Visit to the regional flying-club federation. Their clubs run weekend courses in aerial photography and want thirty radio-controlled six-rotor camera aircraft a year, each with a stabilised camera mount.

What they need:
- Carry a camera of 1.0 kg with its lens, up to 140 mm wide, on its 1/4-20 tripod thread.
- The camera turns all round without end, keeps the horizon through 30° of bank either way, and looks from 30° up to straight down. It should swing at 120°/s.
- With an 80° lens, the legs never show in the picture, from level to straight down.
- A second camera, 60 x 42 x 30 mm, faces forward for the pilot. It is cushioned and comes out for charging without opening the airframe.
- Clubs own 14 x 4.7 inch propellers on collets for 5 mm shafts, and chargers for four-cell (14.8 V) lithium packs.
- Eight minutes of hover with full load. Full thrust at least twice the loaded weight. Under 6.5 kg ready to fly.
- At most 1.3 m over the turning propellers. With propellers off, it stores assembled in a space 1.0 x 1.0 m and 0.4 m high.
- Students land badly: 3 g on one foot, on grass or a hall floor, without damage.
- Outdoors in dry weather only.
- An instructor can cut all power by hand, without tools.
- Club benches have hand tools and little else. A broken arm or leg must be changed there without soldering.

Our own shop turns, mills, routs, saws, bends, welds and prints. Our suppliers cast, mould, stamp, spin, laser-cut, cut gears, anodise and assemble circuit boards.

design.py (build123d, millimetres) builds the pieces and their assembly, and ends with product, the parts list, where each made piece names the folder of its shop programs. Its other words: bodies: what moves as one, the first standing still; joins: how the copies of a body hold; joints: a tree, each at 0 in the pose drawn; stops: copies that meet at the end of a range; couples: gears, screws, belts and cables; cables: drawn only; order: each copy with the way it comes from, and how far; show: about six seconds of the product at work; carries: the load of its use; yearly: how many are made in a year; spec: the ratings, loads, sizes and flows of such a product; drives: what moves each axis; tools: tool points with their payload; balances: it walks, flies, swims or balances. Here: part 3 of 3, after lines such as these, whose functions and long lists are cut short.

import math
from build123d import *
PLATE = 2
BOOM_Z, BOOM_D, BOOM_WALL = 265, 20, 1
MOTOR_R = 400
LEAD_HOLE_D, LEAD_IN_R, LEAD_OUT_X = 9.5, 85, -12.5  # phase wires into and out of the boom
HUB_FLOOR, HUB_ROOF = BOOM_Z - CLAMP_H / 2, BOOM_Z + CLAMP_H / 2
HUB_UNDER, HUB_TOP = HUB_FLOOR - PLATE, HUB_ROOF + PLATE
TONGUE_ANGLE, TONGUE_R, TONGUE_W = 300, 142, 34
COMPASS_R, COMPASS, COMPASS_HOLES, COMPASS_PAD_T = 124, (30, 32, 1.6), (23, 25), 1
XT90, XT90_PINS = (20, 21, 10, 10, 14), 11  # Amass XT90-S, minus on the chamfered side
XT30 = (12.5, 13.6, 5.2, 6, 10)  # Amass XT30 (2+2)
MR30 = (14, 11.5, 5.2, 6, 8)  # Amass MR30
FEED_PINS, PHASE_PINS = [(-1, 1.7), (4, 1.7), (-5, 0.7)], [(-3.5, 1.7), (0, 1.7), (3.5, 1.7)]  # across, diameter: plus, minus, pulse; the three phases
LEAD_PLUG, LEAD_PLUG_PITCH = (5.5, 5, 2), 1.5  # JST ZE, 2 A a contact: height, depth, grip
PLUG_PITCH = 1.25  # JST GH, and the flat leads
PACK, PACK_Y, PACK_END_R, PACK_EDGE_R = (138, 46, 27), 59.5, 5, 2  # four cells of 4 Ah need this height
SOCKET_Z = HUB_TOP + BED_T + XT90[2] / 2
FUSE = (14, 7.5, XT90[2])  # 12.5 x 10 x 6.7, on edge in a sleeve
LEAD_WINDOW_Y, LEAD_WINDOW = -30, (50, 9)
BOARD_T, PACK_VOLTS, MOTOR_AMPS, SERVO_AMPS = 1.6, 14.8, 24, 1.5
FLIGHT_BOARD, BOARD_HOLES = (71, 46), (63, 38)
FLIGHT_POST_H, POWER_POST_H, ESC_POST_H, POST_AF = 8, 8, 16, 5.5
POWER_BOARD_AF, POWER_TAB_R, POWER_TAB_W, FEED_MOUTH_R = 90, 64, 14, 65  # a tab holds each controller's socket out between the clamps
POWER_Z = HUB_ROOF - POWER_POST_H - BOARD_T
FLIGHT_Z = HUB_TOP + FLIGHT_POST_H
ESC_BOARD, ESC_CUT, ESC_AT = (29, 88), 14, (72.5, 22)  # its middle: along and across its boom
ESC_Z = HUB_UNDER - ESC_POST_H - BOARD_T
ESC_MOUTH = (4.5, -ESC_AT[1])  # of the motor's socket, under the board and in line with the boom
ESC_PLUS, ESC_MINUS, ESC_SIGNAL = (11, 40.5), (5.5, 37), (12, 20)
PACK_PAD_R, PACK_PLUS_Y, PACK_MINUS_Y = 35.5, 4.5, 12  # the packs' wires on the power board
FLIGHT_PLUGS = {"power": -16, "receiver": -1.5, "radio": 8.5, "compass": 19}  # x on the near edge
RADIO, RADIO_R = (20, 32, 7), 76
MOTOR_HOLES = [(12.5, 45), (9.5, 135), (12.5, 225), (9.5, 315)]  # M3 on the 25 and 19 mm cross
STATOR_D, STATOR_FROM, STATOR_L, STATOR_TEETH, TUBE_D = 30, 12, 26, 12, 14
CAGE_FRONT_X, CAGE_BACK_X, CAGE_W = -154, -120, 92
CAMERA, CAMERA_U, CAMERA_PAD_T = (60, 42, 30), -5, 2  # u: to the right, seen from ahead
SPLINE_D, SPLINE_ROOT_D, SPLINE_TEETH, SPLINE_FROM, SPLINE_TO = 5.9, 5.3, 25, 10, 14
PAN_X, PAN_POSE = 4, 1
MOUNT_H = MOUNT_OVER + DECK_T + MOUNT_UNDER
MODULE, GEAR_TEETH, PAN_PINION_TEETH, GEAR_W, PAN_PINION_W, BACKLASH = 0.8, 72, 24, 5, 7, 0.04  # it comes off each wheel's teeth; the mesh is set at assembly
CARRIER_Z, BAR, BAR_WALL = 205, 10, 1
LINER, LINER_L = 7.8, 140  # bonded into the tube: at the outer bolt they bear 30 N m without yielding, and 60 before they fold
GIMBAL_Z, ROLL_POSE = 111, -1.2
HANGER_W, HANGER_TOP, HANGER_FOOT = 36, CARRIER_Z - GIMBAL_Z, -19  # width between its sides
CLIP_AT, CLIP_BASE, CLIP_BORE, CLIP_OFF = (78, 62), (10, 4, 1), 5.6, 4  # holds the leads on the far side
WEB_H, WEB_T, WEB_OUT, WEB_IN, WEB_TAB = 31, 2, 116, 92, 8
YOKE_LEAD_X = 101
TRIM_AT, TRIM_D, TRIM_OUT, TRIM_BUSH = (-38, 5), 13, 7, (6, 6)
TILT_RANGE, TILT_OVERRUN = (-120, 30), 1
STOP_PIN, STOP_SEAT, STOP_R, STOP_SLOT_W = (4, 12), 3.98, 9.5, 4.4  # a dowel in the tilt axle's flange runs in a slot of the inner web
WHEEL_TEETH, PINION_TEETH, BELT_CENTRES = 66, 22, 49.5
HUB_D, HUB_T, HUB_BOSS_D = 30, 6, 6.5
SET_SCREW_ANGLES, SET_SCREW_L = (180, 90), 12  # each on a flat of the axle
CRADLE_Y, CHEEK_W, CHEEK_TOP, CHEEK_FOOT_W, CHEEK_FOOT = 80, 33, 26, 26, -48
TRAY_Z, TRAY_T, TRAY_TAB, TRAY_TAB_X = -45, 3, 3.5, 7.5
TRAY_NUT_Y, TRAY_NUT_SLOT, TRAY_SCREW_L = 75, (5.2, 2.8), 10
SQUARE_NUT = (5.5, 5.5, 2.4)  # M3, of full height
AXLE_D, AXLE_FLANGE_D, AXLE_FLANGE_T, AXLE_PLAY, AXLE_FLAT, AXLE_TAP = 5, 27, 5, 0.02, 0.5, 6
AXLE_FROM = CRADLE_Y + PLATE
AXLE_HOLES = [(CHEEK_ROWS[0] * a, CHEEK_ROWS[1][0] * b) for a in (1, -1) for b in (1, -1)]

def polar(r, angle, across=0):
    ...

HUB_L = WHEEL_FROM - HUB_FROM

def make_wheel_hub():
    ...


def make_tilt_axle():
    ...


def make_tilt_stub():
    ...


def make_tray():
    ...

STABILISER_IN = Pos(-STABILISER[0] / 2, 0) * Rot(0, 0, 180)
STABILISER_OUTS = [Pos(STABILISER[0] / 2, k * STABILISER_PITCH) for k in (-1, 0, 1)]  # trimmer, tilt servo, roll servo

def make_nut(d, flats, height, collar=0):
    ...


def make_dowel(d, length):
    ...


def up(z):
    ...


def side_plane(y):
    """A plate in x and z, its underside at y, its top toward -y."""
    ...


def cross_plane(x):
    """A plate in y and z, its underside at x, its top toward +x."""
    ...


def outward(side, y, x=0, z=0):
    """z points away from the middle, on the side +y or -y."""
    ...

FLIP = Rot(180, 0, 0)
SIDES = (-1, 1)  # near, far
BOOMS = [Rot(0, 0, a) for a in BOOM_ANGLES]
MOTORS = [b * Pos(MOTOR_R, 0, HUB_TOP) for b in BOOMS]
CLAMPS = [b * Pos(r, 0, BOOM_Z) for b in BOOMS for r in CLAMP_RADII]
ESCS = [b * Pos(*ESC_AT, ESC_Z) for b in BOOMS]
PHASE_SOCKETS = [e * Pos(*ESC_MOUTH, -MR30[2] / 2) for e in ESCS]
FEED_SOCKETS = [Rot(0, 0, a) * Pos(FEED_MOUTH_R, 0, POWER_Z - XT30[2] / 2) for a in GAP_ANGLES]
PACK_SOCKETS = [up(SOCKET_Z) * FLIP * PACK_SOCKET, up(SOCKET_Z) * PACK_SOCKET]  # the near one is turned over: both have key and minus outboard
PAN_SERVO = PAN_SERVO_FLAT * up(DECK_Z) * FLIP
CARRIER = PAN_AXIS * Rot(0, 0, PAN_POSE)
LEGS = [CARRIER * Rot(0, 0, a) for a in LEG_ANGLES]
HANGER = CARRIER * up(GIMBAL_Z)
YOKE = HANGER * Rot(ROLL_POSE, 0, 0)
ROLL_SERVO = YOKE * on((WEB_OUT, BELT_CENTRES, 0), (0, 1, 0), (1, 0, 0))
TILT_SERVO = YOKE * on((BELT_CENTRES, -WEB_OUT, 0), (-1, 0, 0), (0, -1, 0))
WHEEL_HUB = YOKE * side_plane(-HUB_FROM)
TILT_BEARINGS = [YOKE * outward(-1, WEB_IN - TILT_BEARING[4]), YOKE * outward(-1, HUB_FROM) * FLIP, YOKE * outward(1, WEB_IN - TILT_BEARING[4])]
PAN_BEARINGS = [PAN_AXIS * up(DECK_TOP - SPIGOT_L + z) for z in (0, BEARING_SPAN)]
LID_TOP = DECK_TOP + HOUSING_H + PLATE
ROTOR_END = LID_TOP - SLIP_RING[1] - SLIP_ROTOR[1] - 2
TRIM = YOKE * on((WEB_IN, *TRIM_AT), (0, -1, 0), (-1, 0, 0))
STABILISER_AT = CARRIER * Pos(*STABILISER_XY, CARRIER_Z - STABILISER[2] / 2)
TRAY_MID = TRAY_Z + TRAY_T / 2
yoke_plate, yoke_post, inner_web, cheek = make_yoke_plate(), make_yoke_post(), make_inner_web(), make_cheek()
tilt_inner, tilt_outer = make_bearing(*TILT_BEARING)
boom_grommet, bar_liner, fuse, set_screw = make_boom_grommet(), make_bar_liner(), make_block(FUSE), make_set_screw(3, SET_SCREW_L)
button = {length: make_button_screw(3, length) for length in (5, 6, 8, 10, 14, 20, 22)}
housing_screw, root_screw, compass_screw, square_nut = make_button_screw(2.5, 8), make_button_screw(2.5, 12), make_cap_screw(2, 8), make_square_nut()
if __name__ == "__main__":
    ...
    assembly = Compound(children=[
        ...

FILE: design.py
        TRIM * up(-WEB_T) * FLIP * make_nut(6, 10, 3),  # Trimmer nut-1
        *[b * tilt_inner for b in TILT_BEARINGS],  # Tilt bearing inner
        *[b * tilt_outer for b in TILT_BEARINGS],  # Tilt bearing outer
        YOKE * outward(-1, AXLE_FROM) * make_tilt_axle(),  # Tilt axle-1
        YOKE * outward(-1, AXLE_FROM, STOP_R) * make_dowel(*STOP_PIN),  # Stop pin-1
        YOKE * outward(1, AXLE_FROM) * make_tilt_stub(),  # Tilt stub-1
        WHEEL_HUB * make_wheel_hub(),  # Wheel hub-1
        *[WHEEL_HUB * Rot(0, 0, a) * up(HUB_L - HUB_T / 2) * cross_plane(AXLE_D / 2 - AXLE_FLAT + SET_SCREW_L) * set_screw for a in SET_SCREW_ANGLES],  # Set screw
        *[YOKE * side_plane(y) * cheek for y in (-CRADLE_Y, CRADLE_Y + PLATE)],  # Cheek
        *[YOKE * outward(side, CRADLE_Y, x, z) * FLIP * button[6] for side in SIDES for x, z in ((0, 0), *AXLE_HOLES[::3])],  # Cheek screw
        YOKE * up(TRAY_Z) * make_tray(),  # Tray-1
        *[YOKE * outward(side, CRADLE_Y + PLATE, 0, TRAY_MID) * button[TRAY_SCREW_L] for side in SIDES],  # Tray screw
        *[YOKE * outward(side, TRAY_NUT_Y, 0, TRAY_MID) * FLIP * square_nut for side in SIDES],  # Tray nut
    ])


# ---------------------------------------------------------------- the product
def named(name, first=1, last=None):
    return [f"{name}-{k}" for k in range(first, (last or first) + 1)]


def each(**counts):
    return [copy for name, count in counts.items() for copy in named(name.replace("_", " "), 1, count)]


def point(frame, *xyz):
    return [round(v, 3) for v in (frame * Pos(*xyz)).position]


def way(frame, *xyz):
    return [round(b - a, 6) for a, b in zip(frame.position, (frame * Pos(*xyz)).position)]


def made(name, material, finish):
    return {name: {"folder": name.lower().replace(" ", "_"), "material": material, "finish": finish}}


def thread(male, start, end, d=3, pitch=0.5):
    return {"male": male, "d": d, "pitch": pitch, "from": list(start), "to": list(end)}


LAMINATE, ACETAL, INSULATOR, ALUMINIUM, STRONG_ALUMINIUM, BRASS = "phenolic laminate", "acetal (POM)", "PC", "aluminium 6061-T6", "aluminium 7075-T6", "brass C360"
STRONG_LAMINATE = "G10 laminate"
CARBON, PURPLE, RED, GOLD, BLACK = "#37383b plastic", "#b01cc0 plastic", "#b01612 anodised aluminium", "#e0a81c anodised aluminium", "black plastic"
MOTOR = "brushless outrunner motor 3026, 530 rpm/V, 14.8 V, 355 W, 5 mm shaft"
SERVO_NAME = f"one-wire bus servo, standard size, 6 V, 0.9 N m and {SERVO_AMPS} A at stall, endless, with 12-bit magnetic encoder and turn counter, 25-tooth spline"
CAMERA_NAME = "action camera 60 x 42 x 30 with its own cell and video output"
SLIP_NAME = "capsule slip ring 12.4 mm, 6 ways, 2 A"

pieces = {}
for name in ("Bottom plate", "Top plate", "Boom", "Pan deck", "Carrier top", "Carrier bottom", "Leg plate", "Hanger side", "Yoke plate"):
    pieces |= made(name, STRONG_LAMINATE, CARBON)
for name in ("Motor plate", "Clamp strip", "Pan lid", "Hanger front", "Hanger rear", "Wheel spacer", "Wheel flange", "Cheek", "Tray"):
    pieces |= made(name, LAMINATE, CARBON)
for name in ("Cage top", "Cage bottom", "Cage front", "Cage back"):
    pieces |= made(name, LAMINATE, PURPLE)
for name in ("Inner web", "Drive web", "Far web", "Front web", "Rear web", "Yoke post"):
    pieces |= made(name, ALUMINIUM, RED)
for name in ("Boom plug", "Pan housing", "Pan shaft", "Pan spacer", "Leg bar", "Foot", "Hanger block", "Hanger tie", "Roll spacer", "Wheel hub"):
    pieces |= made(name, ALUMINIUM, "aluminium")
for name in ("Tilt axle", "Tilt stub", "Pan gear"):
    pieces |= made(name, STRONG_ALUMINIUM, "aluminium")
pieces |= made("Pan pinion", BRASS, "brass")  # greased
pieces |= made("Bar liner", STRONG_ALUMINIUM, "black anodised aluminium") | made("Socket bed", INSULATOR, BLACK)
for name, finish in (("Clamp half", "white plastic"), ("Wheel core", "#9a9a90 plastic"), ("Belt pinion", "#16d01e plastic")):
    pieces |= made(name, ACETAL, finish)
for name, finish in (("Speed controller", "#5fa864 plastic"), ("Power board", "#8a3a20 plastic"), ("Flight board", PURPLE)):
    pieces |= made(name, "FR4", finish)

for standard, finish, names in (
        ("ISO4762 M3x40", "stainless steel", ["Hub bolt", "Mount bolt"]), ("ISO4762 M3x6", "blackened steel", ["Motor screw"]),
        ("ISO10642 M3x40", "stainless steel", ["Sunk bolt"]), ("ISO7380 M3x5", "stainless steel", ["Board screw"]),
        ("ISO7380 M3x6", "blackened steel", ["Pinion screw", "Yoke screw", "Cheek screw", "Carrier screw"]),
        ("ISO7380 M3x8", "blackened steel", ["Controller screw", "Gear screw", "Hanger screw", "Block screw"]), ("ISO7380 M3x10", "stainless steel", ["Tray screw"]),
        ("ISO7380 M3x14", "blackened steel", ["Tilt wheel screw"]), ("ISO7380 M3x20", "stainless steel", ["Bar bolt"]), ("ISO7380 M3x22", "stainless steel", ["Leg bolt", "Roll wheel bolt", "Deck bolt"]),
        ("ISO7380 M2.5x8", "stainless steel", ["Housing screw"]), ("ISO7380 M2.5x12", "stainless steel", ["Root screw"]),
        ("ISO4762 M2x8", "stainless steel", ["Compass screw"]), ("ISO4026 M3x12", "blackened steel", ["Set screw"]),
        ("ISO10511 M3", "stainless steel", ["Hub nut", "Mount nut", "Deck nut", "Bar nut", "Leg nut", "Roll wheel nut", "Pan servo nut"]),
        ("ISO10511 M2", "stainless steel", ["Compass nut"]), ("ISO4035 M6x0.75", "zinc steel", ["Trimmer nut"]), ("ISO7089 M3", "stainless steel", ["Mount washer"]),
        ("ISO2338 3x8", "steel", ["Clamp pin"]), ("ISO2338 4x12", "steel", ["Stop pin"]),
        ("BEARING 6804", "steel", ["Pan bearing inner", "Pan bearing outer"])):
    pieces |= {name: {"bought": standard, "finish": finish} for name in names}
for name, bought, material, finish, grams, threads in (
        ("Motor base", MOTOR, "aluminium", GOLD, 19, [thread(False, (*polar(*h), 0), (*polar(*h), 6)) for h in MOTOR_HOLES]),
        ("Motor stator", MOTOR, "steel", "steel", 52, []), ("Motor winding", MOTOR, "copper", "copper", 36, []), ("Motor bearing", MOTOR, "steel", "steel", 2, []),
        ("Motor shaft", MOTOR, "steel", "chrome", 12, []), ("Motor cap", MOTOR, "aluminium", GOLD, 9, []), ("Motor can", MOTOR, "steel", "#4c4c4e paint", 32, []),
        ("Motor magnets", MOTOR, "steel", "nickel", 26, []),
        ("Servo", SERVO_NAME, "PA6-GF30", "#38383a plastic", 56, []), ("Servo output", SERVO_NAME, "steel", "steel", 1.7, [thread(False, (0, 0, SPLINE_TO), (0, 0, SPLINE_TO - 6))]),
        ("Belt", "timing belt HTD 240-3M, 6 wide", "rubber", "black rubber", 4, []),
        ("Roll bearing inner", "flanged ball bearing F625ZZ 5 x 16 x 5", "steel", "steel", 1.4, []), ("Roll bearing outer", "flanged ball bearing F625ZZ 5 x 16 x 5", "steel", "steel", 3.8, []),
        ("Tilt bearing inner", "flanged ball bearing MF105ZZ 5 x 10 x 4", "steel", "steel", 0.4, []), ("Tilt bearing outer", "flanged ball bearing MF105ZZ 5 x 10 x 4", "steel", "steel", 1, []),
        *[(name, f"flanged button head screw ISO 7380-2 M3 x {length}", "steel", "blackened steel", grams, [thread(True, (0, 0, 0), (0, 0, -length))])
          for name, length, grams in (("Servo screw", 6, 0.6), ("Pan servo screw", 10, 0.8))],
        ("Tray nut", "square nut M3, 5.5 x 2.4", "steel", "blackened steel", 0.3, [thread(False, (0, 0, 0), (0, 0, SQUARE_NUT[2]))]),
        ("Circlip", "circlip DIN 471 20 x 1.2", "spring steel", "blackened steel", 1.3, []), ("Pan shim", "shim ring DIN 988 20 x 26 x 0.5", "steel", "steel", 0.8, []),
        ("Cage pin", "spring pin ISO 8752 1.5 x 8", "spring steel", "blackened steel", 0.1, []), ("Roll axle", "ground precision shaft 5 f8 x 40", "steel", "steel", 6.1, []),
        ("Slip ring", SLIP_NAME, "ABS", BLACK, 5, []), ("Slip ring rotor", SLIP_NAME, "ABS", BLACK, 1, []),
        ("Rotor bush", "slit rubber bush 5 x 13 x 6", "rubber", "black rubber", 0.8, []),
        ("Deck grommet", "isolation grommet 13 mm, 60 Shore A, 5 mm bore, for a 9 mm hole in a 3 mm plate", "rubber CR", "black rubber", 1.5, []),
        ("Deck sleeve", "round spacer 5 x 13, tapped M3 through", "brass", "nickel", 1.4, [thread(False, (0, 0, 0), (0, 0, MOUNT_H))]),
        ("Deck washer", "large washer 3.2 x 12 x 1", "steel", "zinc steel", 0.8, []),
        ("Cage damper", "rubber damper ball 11 mm, 7.5 mm necks", "silicone", "#404042 rubber", 0.7, []),
        ("Boom grommet", "rubber grommet 7.5 mm, for a 9.5 mm hole in a 1 mm wall", "rubber", "black rubber", 0.2, []),
        ("Yoke grommet", "rubber grommet 7.5 mm, for a 9.5 mm hole in a 2 mm plate", "rubber", "black rubber", 0.2, []),
        ("Cable clip", "self-adhesive cable clip, 5.6 mm", "PA6", BLACK, 0.1, []),
        ("Controller post", "nylon hexagon standoff M3 x 16", "PA6", BLACK, 0.4, [thread(False, (0, 0, 0), (0, 0, ESC_POST_H))]),
        ("Power post", "aluminium hexagon standoff M3 x 8", "aluminium", "aluminium", 0.4, [thread(False, (0, 0, 0), (0, 0, POWER_POST_H))]),
        ("Flight post", "aluminium hexagon standoff M3 x 8 with 6 mm stud", "aluminium", "aluminium", 0.5, [thread(True, (0, 0, 0), (0, 0, -6)), thread(False, (0, 0, FLIGHT_POST_H), (0, 0, 1.5))]),
        ("Capacitor", "electrolytic capacitor 470 uF 25 V, low ESR, 10 x 12.5", "aluminium", BLACK, 1.6, []),
        ("Pack", "lithium polymer pack 4S 14.8 V 4 Ah 25C, 138 x 46 x 27, with balance lead", "PVC", "#1468c0 plastic", 370, []),
        ("Pack pad", "low moulded nylon hook and loop, two self-adhesive halves, 0.14 N/mm2", "PA6", BLACK, 1, []),
        ("Pack fuse", "fuse 80 A 75 V DC, 1500 A breaking, sleeved in the lead", "PA6", BLACK, 2, []),
        ("Warning label", "engraved self-adhesive label 52 x 14 x 1: disarm by radio first, never reach in while a propeller turns, even if disarming fails", "ABS", "#e8c020 plastic", 0.8, []),
        ("Pack socket", "XT90 connector 90 A, male", "PA6", BLACK, 7, []), ("Pack plug", "XT90-S anti-spark connector 90 A, female", "PA6", BLACK, 8, []),
        ("Feed socket", "XT30 (2+2) board connector 30 A, female", "PA6", BLACK, 2, []), ("Feed plug", "XT30 (2+2) connector 30 A, male", "PA6", BLACK, 1.5, []),
        ("Phase socket", "MR30 three-pole board connector 30 A, female", "PA6", BLACK, 2, []), ("Phase plug", "MR30 three-pole connector 30 A, male", "PA6", BLACK, 1.5, []),
        ("Slip ring plug", "six-way plug JST ZE, 2 A a contact", "PA6", BLACK, 0.4, []), ("Gimbal plug", "three-way plug JST ZE, 2 A a contact", "PA6", BLACK, 0.2, []),
        ("Telemetry radio", "telemetry radio 2.4 GHz 10 mW, 5 V", "ABS", BLACK, 12, []), ("Receiver", "control receiver 2.4 GHz, 5 V, sum signal", "ABS", BLACK, 10, []),
        ("Video transmitter", "video transmitter 5.8 GHz 25 mW, 7 to 24 V", "aluminium", BLACK, 14, []),
        ("Compass", "three-axis compass module, I2C, 5 V", "FR4", PURPLE, 4, []), ("Compass plug", "four-way socket JST GH with its plug", "PA6", BLACK, 1, []),
        ("Compass pad", "insulating pad 1 mm", "PC", BLACK, 1, []),
        ("Camera pad", "self-adhesive foam pad 3 mm", "foam", "black foam", 0.5, []), ("Camera seat", "self-adhesive firm foam pad 2 mm", "foam", "black foam", 0.2, []),
        ("Stabiliser", "gimbal stabiliser with inertial sensor, compass and two bus ports, 6 V", "ABS", BLACK, 12, []),
        ("Roll trimmer", "panel trimming potentiometer 13 mm, 5 k, M6 bush", "steel", "steel", 4, [thread(True, (0, 0, 0), (0, 0, -TRIM_BUSH[1]), 6, 0.75)]),
        ("Nose camera", CAMERA_NAME, "PC", "#d4d4d2 plastic", 94, []), ("Nose lens", CAMERA_NAME, "glass", "#26282a plastic", 3, []), ("Nose display", CAMERA_NAME, "glass", "#58a850 plastic", 1, [])):
    pieces[name] = {"bought": bought, "material": material, "finish": finish, "grams": grams} | ({"threads": threads} if threads else {})
pieces["Circlip"]["flexible"] = True

ROTOR_PARTS = ("Motor shaft", "Motor cap", "Motor can", "Motor magnets")
bodies = {
    "frame": ["Bottom plate-1"],
    **{f"rotor {k}": [f"{part}-{k}" for part in ROTOR_PARTS] for k in range(1, 7)},
    "pan pinion": ["Servo output-1", "Pan pinion-1", "Pinion screw-1"],
    "carrier": each(Slip_ring_rotor=1, Rotor_bush=1, Pan_shaft=1, Pan_spacer=1, Pan_shim=1, Circlip=1, Pan_gear=1, Gear_screw=4, Carrier_screw=4, Pan_bearing_inner=2,
                    Carrier_top=1, Carrier_bottom=1, Stabiliser=1, Slip_ring_plug=1, Gimbal_plug=3,
                    Leg_bar=3, Bar_liner=3, Bar_bolt=6, Bar_nut=6, Leg_plate=6, Leg_bolt=6, Leg_nut=6, Foot=3, Hanger_side=2, Hanger_front=1, Hanger_rear=1, Hanger_block=2, Hanger_tie=2,
                    Hanger_screw=8, Block_screw=4, Cable_clip=1, Roll_bearing_outer=2, Wheel_spacer=1, Wheel_flange=2, Wheel_core=1, Roll_wheel_bolt=3, Roll_wheel_nut=3),
    "yoke": each(Roll_bearing_inner=2, Roll_axle=1, Roll_spacer=2, Yoke_plate=2, Yoke_post=8, Yoke_screw=16, Inner_web=2, Drive_web=1, Far_web=1, Front_web=1, Rear_web=1,
                 Yoke_grommet=1, Roll_trimmer=1, Trimmer_nut=1, Servo_screw=8, Belt=2, Tilt_bearing_outer=3) + named("Servo", 2, 3),
    "roll pinion": ["Servo output-2", "Belt pinion-1", "Pinion screw-2"],
    "cradle": each(Tilt_bearing_inner=3, Tilt_axle=1, Stop_pin=1, Tilt_stub=1, Wheel_hub=1, Set_screw=2, Tilt_wheel_screw=3, Cheek=2, Cheek_screw=6, Tray=1, Tray_screw=2, Tray_nut=2)
    + ["Wheel flange-3", "Wheel flange-4", "Wheel core-2"],
    "tilt pinion": ["Servo output-3", "Belt pinion-2", "Pinion screw-3"],
}


def hinge(name, base, moves, frame, axis, **more):
    return {"name": name, "type": "hinge", "on": base, "moves": moves, "at": point(frame, 0, 0, 0), "axis": way(frame, *axis), **more}


X, Y, Z, BACK, NEAR, BELOW = (1, 0, 0), (0, 1, 0), (0, 0, 1), (-1, 0, 0), (0, -1, 0), (0, 0, -1)
joints = [
    *[hinge(f"rotor {k}", "frame", f"rotor {k}", m, Z) for k, m in enumerate(MOTORS, 1)],
    hinge("pan", "frame", "carrier", PAN_BEARINGS[0], Z),
    hinge("pan pinion", "frame", "pan pinion", PAN_SERVO * up(SPLINE_FROM), BELOW),
    hinge("roll", "carrier", "yoke", HANGER * Pos((WEB_IN + WEB_OUT) / 2, 0), X, range=[-30 - ROLL_POSE, 30 - ROLL_POSE]),
    hinge("roll pinion", "yoke", "roll pinion", ROLL_SERVO * up(SPLINE_FROM), Z),
    hinge("tilt", "yoke", "cradle", YOKE, Y, range=list(TILT_RANGE)),
    hinge("tilt pinion", "yoke", "tilt pinion", TILT_SERVO * up(SPLINE_FROM), BELOW),
]

HALVES = len(CLAMPS)
joins = [
    # a clamp's two bolts pull 500 N each and leave its gaps open: at a friction of 0.2, two clamps hold 8 N m against a motor's 0.25 at 3 g
    *[[f"Clamp half-{HALVES + 4 * k - 2}", f"Boom-{k}", "clamp"] for k in range(1, 7)],
    # should the acetal creep, the root screws and the mounts' dowels still keep booms and motors from turning or sliding
    *[[f"Clamp pin-{2 * k - j}", f"Clamp half-{4 * k - 1 - j}", "press"] for k in range(1, 7) for j in (1, 0)],
    *[[f"Boom plug-{k}", f"Boom-{k}", "glue"] for k in range(1, 7)],  # epoxy, lined up by a screw while it cures
    *[[f"Boom grommet-{k}", f"Boom-{(k + 1) // 2}", "snap"] for k in range(1, 13)], ["Yoke grommet-1", "Yoke plate-2", "snap"],
    *[[f"Deck grommet-{k}", "Pan deck-1", "snap"] for k in range(1, 7)],
    *[[f"Capacitor-{k}", f"Speed controller-{k}", "solder"] for k in range(1, 7)],  # and bedded in silicone on the board's end
    *[[taped, "Top plate-1", "glue"] for taped in each(Telemetry_radio=1, Receiver=1, Video_transmitter=1, Pack_pad=4)],  # self-adhesive tape
    *[[f"Pack-{(k + 1) // 2}", f"Pack pad-{k}", "glue"] for k in range(1, 5)],  # a pad's upper half sticks to the pack, and peels off the lower half by hand
    *[[part, "Socket bed-1", "glue"] for part in each(Top_plate=1, Pack_socket=2, Pack_fuse=2)],  # epoxy; the fuses in silicone, to be changed
    *[["Warning label-1", socket, "glue"] for socket in each(Pack_socket=2)],  # self-adhesive
    *[[f"{kind} plug-{k}", f"{kind} socket-{k}", "press"] for kind, count in (("Pack", 2), ("Feed", 6), ("Phase", 6)) for k in range(1, count + 1)],
    *[[plug, "Stabiliser-1", "press"] for plug in each(Slip_ring_plug=1, Gimbal_plug=3)],  # a plug's sprung contacts grip, and it pulls out by hand
    *[[socket, board, "solder"] for k in range(1, 7) for socket, board in ((f"Feed socket-{k}", "Power board-1"), (f"Phase socket-{k}", f"Speed controller-{k}"))],
    ["Compass plug-1", "Compass-1", "solder"],
    # the pins tie top to bottom, so that all five dampers bear the cage; with them out, top and front lift off with the camera
    ["Cage back-1", "Cage bottom-1", "glue"], ["Cage front-1", "Cage top-1", "glue"], *[[pin, "Cage front-1", "press"] for pin in each(Cage_pin=2)],
    *[[f"Cage damper-{k}", plate, "snap"] for k in range(1, 6) for plate in (("Top plate-1", "Cage top-1") if k <= 3 else ("Bottom plate-1", "Cage bottom-1"))],
    ["Nose lens-1", "Nose camera-1", "glue"], ["Nose display-1", "Nose camera-1", "glue"],  # the camera is sold with them sealed in
    ["Camera pad-1", "Cage back-1", "glue"], ["Camera seat-1", "Cage bottom-1", "glue"],
    # slow epoxy takes the play out of the webs' tabs; it cures with the roll axle in, and a ground 5 mm bar through the three tilt bearings
    *[[web_, plate, "glue"] for web_ in each(Inner_web=2, Drive_web=1, Far_web=1, Front_web=1, Rear_web=1) for plate in each(Yoke_plate=2)],
    *[[ring_, "Pan housing-1", "press"] for ring_ in each(Pan_bearing_outer=2)], ["Stop pin-1", "Tilt axle-1", "press"],
    ["Circlip-1", "Pan shaft-1", "snap"],
    ["Slip ring-1", "Pan lid-1", "glue"], ["Rotor bush-1", "Slip ring rotor-1", "press"], ["Rotor bush-1", "Pan shaft-1", "press"],  # the rubber gives to their run-out
    *[[f"Bar liner-{k}", f"Leg bar-{k}", "glue"] for k in (1, 2, 3)],
    ["Stabiliser-1", "Carrier bottom-1", "glue"], ["Cable clip-1", "Hanger side-2", "glue"],  # self-adhesive tape
    *[[f"Foot-{(k + 1) // 2}", f"Leg plate-{k}", "glue"] for k in range(1, 7)],
    *[[cross, side, "glue"] for cross in ("Hanger front-1", "Hanger rear-1") for side in named("Hanger side", 1, 2)],  # bonded with the yoke between them, which sets its end play
    *[[ring_, "Roll axle-1", "glue"] for ring_ in each(Roll_bearing_inner=2)],  # they slide on by hand, and retaining compound takes up their play
    # low-strength retaining compound: the roll axle is driven out through the wheel's middle to free the yoke; the bearings' flanges take the thrust
    ["Roll axle-1", "Front web-1", "glue"], ["Roll axle-1", "Rear web-1", "glue"], ["Roll bearing outer-1", "Hanger front-1", "glue"], ["Roll bearing outer-2", "Hanger rear-1", "glue"],
    ["Roll bearing outer-2", "Wheel spacer-1", "glue"],
    *[[f"Tilt bearing outer-{k}", seat, "glue"] for k, seat in enumerate(("Inner web-1", "Drive web-1", "Inner web-2"), 1)], ["Tilt bearing inner-3", "Tilt stub-1", "glue"],
]


# ---- order of assembly
def put(copies, frame=Location(), direction=Z, travel=30):
    return {"put": [copies] if isinstance(copies, str) else copies, "from": way(frame, *direction), "travel": travel}


def first(copies):
    return {"put": [copies] if isinstance(copies, str) else copies}


def led(copies, frame, *moves):
    return {"put": [copies] if isinstance(copies, str) else copies, "path": [way(frame, *move) for move in moves]}


def group(name, *steps):
    return {"group": name, "steps": list(steps)}


def nth(name, k, count):
    """The k-th set of count copies."""
    return named(name, (k - 1) * count + 1, k * count)


def bearing(name, k):
    return [f"{name} bearing inner-{k}", f"{name} bearing outer-{k}"]


def servo(k):
    return [f"Servo-{k}", f"Servo output-{k}"]


WORLD = Location()


def arm_steps(k):
    motor = [f"{part}-{k}" for part in ("Motor base", "Motor stator", "Motor winding", *ROTOR_PARTS)] + nth("Motor bearing", k, 2)
    return [
        group(f"motor mount {k}", first(f"Motor plate-{k}"), put(motor), put(nth("Motor screw", k, 4), WORLD, BELOW, 12)),
        *[group(f"pinned half {pin}", first(f"Clamp half-{half}"), put(f"Clamp pin-{pin}", WORLD, BELOW, 10)) for pin, half in ((2 * k - 1, 4 * k - 2), (2 * k, 4 * k - 1))],
        group(f"arm {k}", first(f"Boom-{k}"), put(f"Boom plug-{k}", BOOMS[k - 1], BACK, 12), put(f"Boom grommet-{2 * k - 1}", WORLD, BELOW, 10), put(f"Boom grommet-{2 * k}", travel=10),
              put(f"@pinned half {2 * k}", WORLD, BELOW), put(f"Clamp half-{4 * k}", WORLD, BELOW), put(named("Clamp half", HALVES + 4 * k - 1, HALVES + 4 * k)),
              put(f"@motor mount {k}"), put(nth("Mount washer", k, 4)), put(nth("Mount bolt", k, 4), travel=45), put(nth("Clamp strip", k, 2), WORLD, BELOW),
              put(nth("Mount nut", k, 4), WORLD, BELOW, 12)),
    ]


def leg_steps(k):
    leg = LEGS[k - 1]
    return group(f"leg {k}", first(f"Leg bar-{k}"), put(f"Bar liner-{k}", leg, BACK, LINER_L + 5),
                 put(f"Leg plate-{2 * k}", leg, Y), put(nth("Leg bolt", k, 2), leg, Y), put(f"Leg plate-{2 * k - 1}", leg, NEAR),
                 put(nth("Leg nut", k, 2), leg, NEAR, 12), put(f"Foot-{k}", leg, Y, 45))


def root_steps(k):
    return [put(f"Clamp half-{4 * k - 3}"), put(f"@pinned half {2 * k - 1}"), put(f"@arm {k}"), put(f"Root screw-{k}", WORLD, BELOW, 15),
            put(named("Clamp half", HALVES + 4 * k - 3, HALVES + 4 * k - 2))]


order = [
    *[step for k in range(1, 7) for step in arm_steps(k)],
    group("power board", first("Power board-1"), put(each(Feed_socket=6), WORLD, BELOW, 10)),
    group("deck", first("Top plate-1"), put(each(Flight_post=4)), put(each(Power_post=4), WORLD, BELOW), put("@power board", WORLD, BELOW), put(named("Board screw", 1, 4), WORLD, BELOW, 12),
          put("Flight board-1"), put(named("Board screw", 5, 8), travel=12), put(each(Telemetry_radio=1, Receiver=1, Video_transmitter=1), WORLD, BELOW),
          put("Socket bed-1"), put(each(Pack_socket=2)), put(each(Pack_fuse=2)), put("Warning label-1")),
    *[group(f"controller {k}", first(f"Speed controller-{k}"), put(f"Capacitor-{k}"), put(f"Phase socket-{k}", WORLD, BELOW, 10)) for k in range(1, 7)],
    group("pan spindle", first("Pan shaft-1"), put("Pan gear-1", travel=45), put(each(Gear_screw=4), travel=12)),
    group("slip ring", first("Pan lid-1"), put(["Slip ring-1", "Slip ring rotor-1"], travel=35), put("Rotor bush-1", WORLD, BELOW, 10)),
    group("pan unit", first("Pan housing-1"), put(bearing("Pan", 1), WORLD, BELOW, 10), put("Pan spacer-1", travel=25), put(bearing("Pan", 2), travel=15), put("Pan deck-1", WORLD, BELOW),
          put(each(Deck_grommet=6), travel=10), put(named("Housing screw", 1, 6), WORLD, BELOW, 12), put(servo(1), WORLD, BELOW, 40), put(each(Pan_servo_screw=4), WORLD, BELOW, 12), put(each(Pan_servo_nut=4), travel=12),
          put("@pan spindle", WORLD, BELOW, 45), put("Pan shim-1", travel=10), put("Circlip-1", travel=10), put("Pan pinion-1", WORLD, BELOW, 15), put("Pinion screw-1", WORLD, BELOW, 12),
          put("@slip ring", travel=35), put(named("Housing screw", 7, 9), travel=12)),
    group("cage", first("Cage back-1"), put("Camera pad-1", WORLD, BACK), put(["Nose camera-1", "Nose lens-1", "Nose display-1"], WORLD, BACK), put("Cage front-1", WORLD, BACK)),
    group("trimmed web", first("Front web-1"), put("Roll trimmer-1", YOKE, BACK, 15), put("Trimmer nut-1", YOKE, X, 15)),
    group("cradle", first("Tray-1"), put(each(Tray_nut=2), YOKE, Z, 10), put("Cheek-1", YOKE, NEAR, 10), put("Cheek-2", YOKE, Y, 10),
          put("Tray screw-1", YOKE, NEAR, 15), put("Tray screw-2", YOKE, Y, 15)),
    group("hanger front", first("Hanger front-1"), put(bearing("Roll", 1), HANGER, X, 10)),
    group("hanger rear", first("Hanger rear-1"), put(bearing("Roll", 2), HANGER, BACK, 10), put(each(Roll_wheel_bolt=3), HANGER, BACK, 25), put("Wheel spacer-1", HANGER, X),
          put("Wheel flange-1", HANGER, X), put("Wheel core-1", HANGER, X), put("Wheel flange-2", HANGER, X), put(each(Roll_wheel_nut=3), HANGER, X, 12)),
    *[leg_steps(k) for k in (1, 2, 3)],
    group("tilt axle", first("Tilt axle-1"), put("Stop pin-1", YOKE, NEAR, 10)),
    group("gimbal",
          first("Yoke plate-1"), put(each(Yoke_post=8), YOKE), put(named("Yoke screw", 1, 8), YOKE, BELOW, 12),
          put(each(Inner_web=2, Drive_web=1, Far_web=1, Rear_web=1), YOKE, Z, 40), put("@trimmed web", YOKE, Z, 40), put("Roll axle-1", YOKE, X, 40),
          put(bearing("Tilt", 1), YOKE, Y, 10), put(bearing("Tilt", 2), YOKE, NEAR, 10), put(bearing("Tilt", 3), YOKE, NEAR, 10),
          put("Yoke plate-2", YOKE), put(named("Yoke screw", 9, 16), YOKE, Z, 12), put("Yoke grommet-1", YOKE, Z, 10),
          put(servo(2), YOKE, X, 35), put(named("Servo screw", 1, 4), YOKE, X, 12), put(servo(3), YOKE, NEAR, 35), put(named("Servo screw", 5, 8), YOKE, NEAR, 12),
          put("@tilt axle", YOKE, Y, 55), put("Tilt stub-1", YOKE, NEAR, 15), put("Wheel hub-1", YOKE, NEAR, 25), put("Set screw-1", YOKE, BACK, 30), put("Set screw-2", YOKE, Z, 30),
          put("@cradle", YOKE, BELOW, 50), put(named("Cheek screw", 1, 3), YOKE, Y, 12), put(named("Cheek screw", 4, 6), YOKE, NEAR, 12),
          put("Wheel flange-3", YOKE, NEAR, 15), put("Wheel core-2", YOKE, NEAR, 15), put("Belt pinion-2", YOKE, NEAR, 15), put("Pinion screw-3", YOKE, NEAR, 12),
          put("Belt-2", YOKE, NEAR, 15), put("Wheel flange-4", YOKE, NEAR, 15), put(each(Tilt_wheel_screw=3), YOKE, NEAR, 20),
          put("Roll spacer-1", YOKE, BACK, 12), put("Roll spacer-2", YOKE, X, 12), put("@hanger front", HANGER, BACK, 15), put("@hanger rear", HANGER, X, 15),
          led("Hanger side-1", HANGER, (0, -4, 0), (0, 0, 75)), put(each(Hanger_block=2, Hanger_tie=2), HANGER, Y, 20), put(named("Hanger screw", 1, 4), HANGER, NEAR, 12),
          led("Hanger side-2", HANGER, (0, 4, 0), (0, 0, 75)), put(named("Hanger screw", 5, 8), HANGER, Y, 12), put("Cable clip-1", HANGER, NEAR, 12),
          put("Belt pinion-1", YOKE, X, 15), put("Pinion screw-2", YOKE, X, 12), {"put": ["Belt-1"], "in_place": "wound"},  # an endless belt, worked over the wheel's flange and the pinion's end
          put("Carrier bottom-1"), put(each(Block_screw=4), travel=12), *[put(f"@leg {k}", LEGS[k - 1], X, 50) for k in (1, 2, 3)], put("Carrier top-1"),
          put(each(Bar_bolt=6), travel=25), put(each(Bar_nut=6), WORLD, BELOW, 8), put("Stabiliser-1", WORLD, BELOW, 15), put(each(Gimbal_plug=3), CARRIER, X, 8)),
    first("Bottom plate-1"),
    put(each(Deck_bolt=6), travel=25), put(each(Deck_sleeve=6), WORLD, BELOW, 25), put(each(Controller_post=12), WORLD, BELOW), put(named("Controller screw", 1, 12), travel=12),
    put("Compass pad-1"), put("Compass-1"), put("Compass plug-1"), put(each(Compass_screw=4), travel=12), put(each(Compass_nut=4), WORLD, BELOW, 12),
    *[step for k in range(1, 7) for step in root_steps(k)],
    put("@deck", travel=40), put(each(Hub_bolt=16, Sunk_bolt=8), travel=45), put(each(Hub_nut=24), WORLD, BELOW, 12),
    put(named("Cage damper", 1, 3), travel=15), put(named("Cage damper", 4, 5), WORLD, BELOW, 15), put("Cage bottom-1", WORLD, BELOW, 15),
    put("@pan unit", WORLD, BELOW, 50), put(each(Deck_washer=6), WORLD, BELOW, 12), put(each(Deck_nut=6), WORLD, BELOW, 12),
    *[put(f"@controller {k}", WORLD, BELOW) for k in range(1, 7)], put(named("Controller screw", 13, 24), WORLD, BELOW, 12),
    *[put(f"{kind} plug-{k}", socket, X, 10) for kind, sockets in (("Phase", PHASE_SOCKETS), ("Feed", FEED_SOCKETS)) for k, socket in enumerate(sockets, 1)],
    put("Camera seat-1"), put("@cage", travel=60), put("Cage top-1"), put(each(Cage_pin=2), WORLD, BACK, 12),
    put("@gimbal", WORLD, BELOW, 30), led(each(Carrier_screw=4), WORLD, (0, 0, -70), (-110, 0, 0)), put("Slip ring plug-1", CARRIER, BACK, 8),
    put(each(Pack_pad=4)), put(each(Pack=2)), *[put(f"Pack plug-{k}", socket, X, 15) for k, socket in enumerate(PACK_SOCKETS, 1)],
]


def bends(corners, d):
    """Points and directions along straight runs from corner to corner, joined by bends of three diameters."""
    pts = [Vector(c) for c in corners]
    runs = [(b - a).normalized() for a, b in zip(pts, pts[1:])]
    out = [(pts[0], runs[0])]
    for corner, before, after in zip(pts[1:], runs, runs[1:]):
        reach = 3 * d * math.tan(math.radians(before.get_angle(after)) / 2)
        out += [(corner - before * reach, before), (corner + after * reach, after)]
    out.append((pts[-1], runs[-1]))
    return [p for k, p in enumerate(out) if k == 0 or (p[0] - out[k - 1][0]).length > 0.3]


def wire_through(d, colour, points):
    return {"d": d, "finish": f"{INSULATION[colour]} rubber", "through": [[body, [round(v, 2) for v in p], [round(v, 4) for v in t]] for body, p, t in points]}


def cable(d, colour, corners):
    return wire_through(d, colour, [("frame", p, t) for p, t in bends(corners, d)])


def ribbon(colours, across, *legs, pitch=1):
    """Cores side by side, along "across" at the start. legs: (body, corners), one for each body that it is tied to."""
    middle, side, before = [], Vector(across), None
    for body, corners in legs:
        for p, t in bends(corners, LEAD):
            side = (side - t * side.dot(t) if before is None else side - (before + t) * (side.dot(t) / (1 + before.dot(t)))).normalized()
            middle.append((body, p, t, side))
            before = t
    return [wire_through(CORE, colour, [(body, p + s * pitch * (k - (len(colours) - 1) / 2), t) for body, p, t, s in middle]) for k, colour in enumerate(colours)]


def within(frame, *corners):
    return [point(frame, *c) for c in corners]


WIRE, MAIN_WIRE, LEAD, CORE = 3, 4, 1.5, 1  # 16 AWG and 12 AWG in silicone, a pulse wire, a ribbon's core
INSULATION = {"red": "#c8140a", "yellow": "#c8b410", "white": "#e4e4e0", "grey": "#8c8c8c", "black": "black"}
PAIR, TRIPLE, FOUR = ("red", "black"), ("white", "red", "black"), ("red", "white", "yellow", "black")
SIX = ("red", *FOUR, "black")  # through the slip ring: 6 V twice, tilt pulse, pan bus, ground twice
POWER_TOP, FLIGHT_TOP = POWER_Z + BOARD_T, FLIGHT_Z + BOARD_T
OVER_POWER = HUB_ROOF - 2.5


def phase_wire(b, y, colour, across, lift):
    """From its plug, round the board's outer edge, up into the boom and along it to the motor's winding; all of it lies above the plug."""
    plug, z = ESC_AT[0] + ESC_MOUTH[0] + MR30[4], ESC_Z - MR30[2] / 2
    curl, rise, out = plug + 3 * WIRE, LEAD_IN_R - lift, MOTOR_R + LEAD_OUT_X + 0.6 - lift
    return cable(WIRE, colour, within(b, (plug, y, z), (curl, y, z), (curl, y, z + 14.5), (rise, y * 0.65, HUB_UNDER + 0.5), (rise, across, BOOM_Z + lift),
                                      (out, across, BOOM_Z + lift), (out, across, HUB_TOP + STATOR_FROM - 3)))


def feed_wire(socket, board, y, pad, colour, d):
    """From its plug on the power board, down through the bottom plate's window to a speed controller."""
    drop, under = XT30[4] + 3 * WIRE, HUB_UNDER - 2 - socket.position.Z
    return cable(d, colour, within(socket, (XT30[4], y, 0), (drop, y, 0), (drop, y, under)) + within(board, (*pad, BOARD_T + 7), (*pad, BOARD_T)))


def pack_wires(side, socket, pin, colour, pad_y):
    """pin: -1 for plus, on the socket's flat side and behind the fuse; 1 for minus, on its chamfered side."""
    y, fused = pin * XT90_PINS / 2, FUSE[0] * (pin < 0)
    turn, start = point(socket, XT90[4] + 11 - pin, y, 0), side * (PACK_Y - 2.5 * pin)
    return [cable(MAIN_WIRE, colour, [(PACK[0] / 2, start, SOCKET_Z), (turn[0], start, SOCKET_Z), turn, point(socket, XT90[4], y, 0)]),
            cable(MAIN_WIRE, colour, [point(socket, -XT90[0] - fused, y, 0), (PACK_PAD_R, side * pad_y, SOCKET_Z), (PACK_PAD_R, side * pad_y, POWER_TOP)])]


def flight_lead(plug, colours, level, *rest):
    """From a plug on the flight board's near edge, down through the top plate to this level."""
    x, y, z = FLIGHT_PLUGS[plug], LEAD_WINDOW_Y - 1, FLIGHT_TOP + 1.5
    return ribbon(colours, X, ("frame", [(x, -FLIGHT_BOARD[1] / 2, z), (x, y, z), (x, y, level), *rest]), pitch=PLUG_PITCH)


def to_gap(angle, r, z, across=0):
    return (*polar(r, angle, across), z)


def gimbal_lead(layer, turn, *rest):
    """From its plug on the stabiliser, over the hanger's side and through the clip, with a loop for the roll, into the yoke's beam, where it turns at this height."""
    o, (clip_x, clip_z) = 1.5 * layer, CLIP_AT
    (x, y, z), inside = point(HANGER.inverse() * STABILISER_AT * STABILISER_OUTS[layer + 1], LEAD_PLUG[2], 0, 0), HANGER_W / 2 - CLIP_OFF + o
    over = clip_x - 11 + 3 * PLUG_PITCH * layer
    down = within(HANGER, (x, y, z), (over, y, z), (over, inside, z), (over, inside, clip_z), (clip_x + 8, inside, clip_z), (YOKE_LEAD_X + 2, 4 + o, 57), (YOKE_LEAD_X + 8, o, 46))
    return ribbon(TRIPLE, Y, ("carrier", down), ("yoke", within(YOKE, (YOKE_LEAD_X, o, WEB_H / 2 + 6), (YOKE_LEAD_X, o, turn), *rest)), pitch=PLUG_PITCH)


RADIO_FACE, RADIO_Z = RADIO_R - RADIO[0] / 2, HUB_ROOF - RADIO[2] / 2
POWER_PLUGS = {"flight": (FLIGHT_PLUGS["power"], LEAD_WINDOW_Y - 1), "slip ring": (2, -10), "servo": (-4, 12), "video": (4 - POWER_TAB_R, 0)}
UNDER_POWER = POWER_Z - 2.5


def slack_lead(plug, mouth, *start):
    """A loop under the power board, long enough to lower the pan unit and unplug it; mouth: the way along y that its socket faces."""
    x, y = POWER_PLUGS[plug]
    return "frame", [*start, (x, y + 16 * mouth, UNDER_POWER), (x, y + 3 * mouth, UNDER_POWER)]


# Supply rails
#   14.8 V (16.8 charged): two 4S packs in parallel, 20 A each in hover and 74 A at most; each through a 90 A XT90 plug, an 80 A fuse and 12 AWG to the power board.
#     Pulling the two plugs is the hard stop; disarming stops the motors. The flight board reads the packs' voltage, and sounds and lands before they run flat.
#   14.8 V to each speed controller through a 30 A fuse, a 30 A plug and 16 AWG; its shunt holds the current to 24 A, and its thermistor lowers that when hot.
#     From it three phases through a 30 A plug and the boom (16 AWG) to its motor. 0.2 A, fused, to the video transmitter.
#   6 V: three converters on the power board, each behind a fuse, so that no servo can pull the flight board down.
#     3 A through two ways of the slip ring to the stabiliser with the roll and tilt servos; 1.5 A to the pan servo; 0.4 A to the flight board.
#   5 V and 3.3 V: the flight board's regulators; receiver, telemetry radio, compass, low-voltage buzzer; processor, gyros and barometer.
# Signals: flight board to power board by a twelve-way ribbon; from there a pulse wire to each speed controller, the pan bus to the pan servo,
#   and through the slip ring the pilot's tilt pulse and the pan bus to the stabiliser.
# Each servo returns its encoder's angle on its bus wire, 0.03 degrees a count at the joint, and stays where it stands at power-up. Roll reads absolutely,
#   tilt homes gently on its stop, and the two compasses tell in which third of a turn the pan stands.
# The trimmer is the stabiliser's horizon input.
cables = [
    *[phase_wire(b, y, *wire) for b in BOOMS for (y, _), wire in zip(PHASE_PINS, (("red", -1.6, -0.9), ("yellow", 0, 1.8), ("black", 1.6, -0.9)))],
    *[feed_wire(socket, board, y, *wire) for socket, board in zip(FEED_SOCKETS[1:] + FEED_SOCKETS[:1], ESCS)
      for (y, _), wire in zip(FEED_PINS, ((ESC_PLUS, "red", WIRE), (ESC_MINUS, "black", WIRE), (ESC_SIGNAL, "white", LEAD)))],
    *[wire for side, socket in zip(SIDES, PACK_SOCKETS) for pole in ((-1, "red", PACK_PLUS_Y), (1, "black", PACK_MINUS_Y)) for wire in pack_wires(side, socket, *pole)],
    *flight_lead("power", (*PAIR, *["grey"] * 9, "black"), POWER_TOP),
    *flight_lead("receiver", ("red", "white", "black"), OVER_POWER, (FLIGHT_PLUGS["receiver"], -10, OVER_POWER), to_gap(60, 30, OVER_POWER), to_gap(60, RADIO_FACE, RADIO_Z)),
    *flight_lead("radio", FOUR, OVER_POWER, (FLIGHT_PLUGS["radio"], -12, OVER_POWER), (20, 0, OVER_POWER), to_gap(0, RADIO_FACE, RADIO_Z)),
    *flight_lead("compass", FOUR, OVER_POWER, (FLIGHT_PLUGS["compass"], -38, OVER_POWER), to_gap(TONGUE_ANGLE, 80, OVER_POWER), to_gap(TONGUE_ANGLE, 102, HUB_FLOOR + 4.2, -2),
                 to_gap(TONGUE_ANGLE, COMPASS_R - 8, HUB_FLOOR + 4.2, -2)),
    *ribbon(PAIR, NEAR, ("frame", [(POWER_PLUGS["video"][0] - 2, 0, POWER_TOP + 2), (-71, 0, POWER_TOP + 2), (-70, 14, OVER_POWER), to_gap(120, RADIO_R - 6, OVER_POWER, 26),
                                   to_gap(120, RADIO_R - 6, RADIO_Z, RADIO[1] / 2)])),
    *ribbon(("yellow", "black"), Z, ("frame", [to_gap(120, RADIO_R, RADIO_Z, RADIO[1] / 2), (-66, 50, OVER_POWER), (-80, 20, OVER_POWER), (-104, 5, BOOM_Z), (CAGE_BACK_X - CAMERA_PAD_T, 5, BOOM_Z)])),
    *[cable(CORE, "black", [to_gap(a, RADIO_R + RADIO[0] / 2, RADIO_Z), to_gap(a, 108, RADIO_Z), to_gap(a, 112, HUB_FLOOR + 5)]) for a in (0, 60, 120)],  # aerials, whose ends hang free
    *ribbon(SIX, NEAR, slack_lead("slip ring", -1, (PAN_X, 0, LID_TOP), (PAN_X, 0, UNDER_POWER), (20, 0, UNDER_POWER), (20, -26, UNDER_POWER))),
    *ribbon(TRIPLE, way(PAN_SERVO, *Y), slack_lead("servo", 1, *within(PAN_SERVO, (-10, 0, -23), (-20, 0, -23)), (-20, 28, UNDER_POWER - 2))),
    *ribbon(SIX, Y, ("carrier", within(STABILISER_AT * STABILISER_IN, (LEAD_PLUG[2], 0, 0), (14, 0, 0), (14, 0, -12))  # with slack, to be unplugged from below
                     + within(CARRIER, (0, 0, CARRIER_Z - 16), (0, 0, ROTOR_END)))),
    *gimbal_lead(1, 7, (YOKE_LEAD_X, 20, 0), (YOKE_LEAD_X, BELT_CENTRES - 10, 0)),  # roll servo
    *gimbal_lead(0, 5, (103, -22, -6), (103, -103, -6), (75, -103, -6), (BELT_CENTRES + 10, -96, 0)),  # tilt servo
    *gimbal_lead(-1, 8, (104, -24, 8), (104, -70, 8), (WEB_IN - 5, -70, 8), (WEB_IN - 2.3, -52, TRIM_AT[1] + 6.5), (WEB_IN - 2.3, TRIM_AT[0] - 4.5, TRIM_AT[1] + 6.5)),  # trimmer, from the side away from the hanger
]

MOTOR_KV, IDLE_AMPS, THRUST = 530, 1, 20  # rpm a volt; newtons from one propeller at full current
MOTOR_TORQUE = round(60 / (math.tau * MOTOR_KV) * (MOTOR_AMPS - IDLE_AMPS), 2)
SERVO_TORQUE, SERVO_SPEED = 0.9, 420  # N m at stall, degrees a second
RATIO = WHEEL_TEETH / PINION_TEETH  # the pan gears have the same
GEARING = 0.9 * RATIO  # with the stage's losses
spin = lambda turns: {f"rotor {k}": 360 * turns * (1 if k % 2 else -1) for k in range(1, 7)}

product = {
    "name": "Camera hexacopter",
    "yearly": 30,
    "pieces": pieces,
    "bodies": bodies,
    "joins": joins,
    "joints": joints,
    "stops": [{"joint": "tilt", "at": at + math.copysign(2 * TILT_OVERRUN, at), "between": ["Stop pin-1", "Inner web-1"]} for at in TILT_RANGE],
    "couples": [
        {"follows": "pan pinion", "drive": "pan", "ratio": -GEAR_TEETH / PAN_PINION_TEETH, "between": ["Pan pinion-1", "Pan gear-1"]},
        {"follows": "roll pinion", "drive": "roll", "between": ["Belt pinion-1", "Wheel core-1"], "belt": "Belt-1"},
        {"follows": "tilt pinion", "drive": "tilt", "between": ["Belt pinion-2", "Wheel core-2"], "belt": "Belt-2"},
    ],
    "drives": [
        *[{"joint": f"rotor {k}", "by": [f"Motor stator-{k}", f"Motor magnets-{k}"], "rated": 0.3, "peak": MOTOR_TORQUE, "speed": 45000} for k in range(1, 7)],
        *[{"joint": joint, "by": servo(k), "rated": round(SERVO_TORQUE * GEARING / 3, 1), "peak": round(SERVO_TORQUE * GEARING, 1), "speed": round(SERVO_SPEED / RATIO)}
          for k, joint in enumerate(("pan", "roll", "tilt"), 1)],
    ],
    "tools": [{"on": "Tray-1", "at": point(YOKE, 0, 0, 0), "payload_kg": 1}],
    "balances": True,
    "carries": [{"on": ["Tray-1"], "newtons": 10}],
    "cables": cables,
    "order": order,
    "show": [
        {"move": spin(2) | {"tilt": 25}, "seconds": 1, "steady": True},
        {"move": spin(6) | {"tilt": -80, "pan": 45}, "seconds": 1.5, "steady": True},
        {"move": spin(9) | {"tilt": -20, "roll": 25, "pan": 0}, "seconds": 1.2, "steady": True},
        {"move": spin(12) | {"roll": -25, "pan": -60}, "seconds": 1.2, "steady": True},
        {"move": spin(15) | {"tilt": 0, "roll": 0, "pan": 0}, "seconds": 1.2, "steady": True},
    ],
    "spec": {"grams": 4000,
             "volts": PACK_VOLTS, "loads": [{"on": "Motor base-1", "newtons": THRUST, "way": list(Z)}]},
}
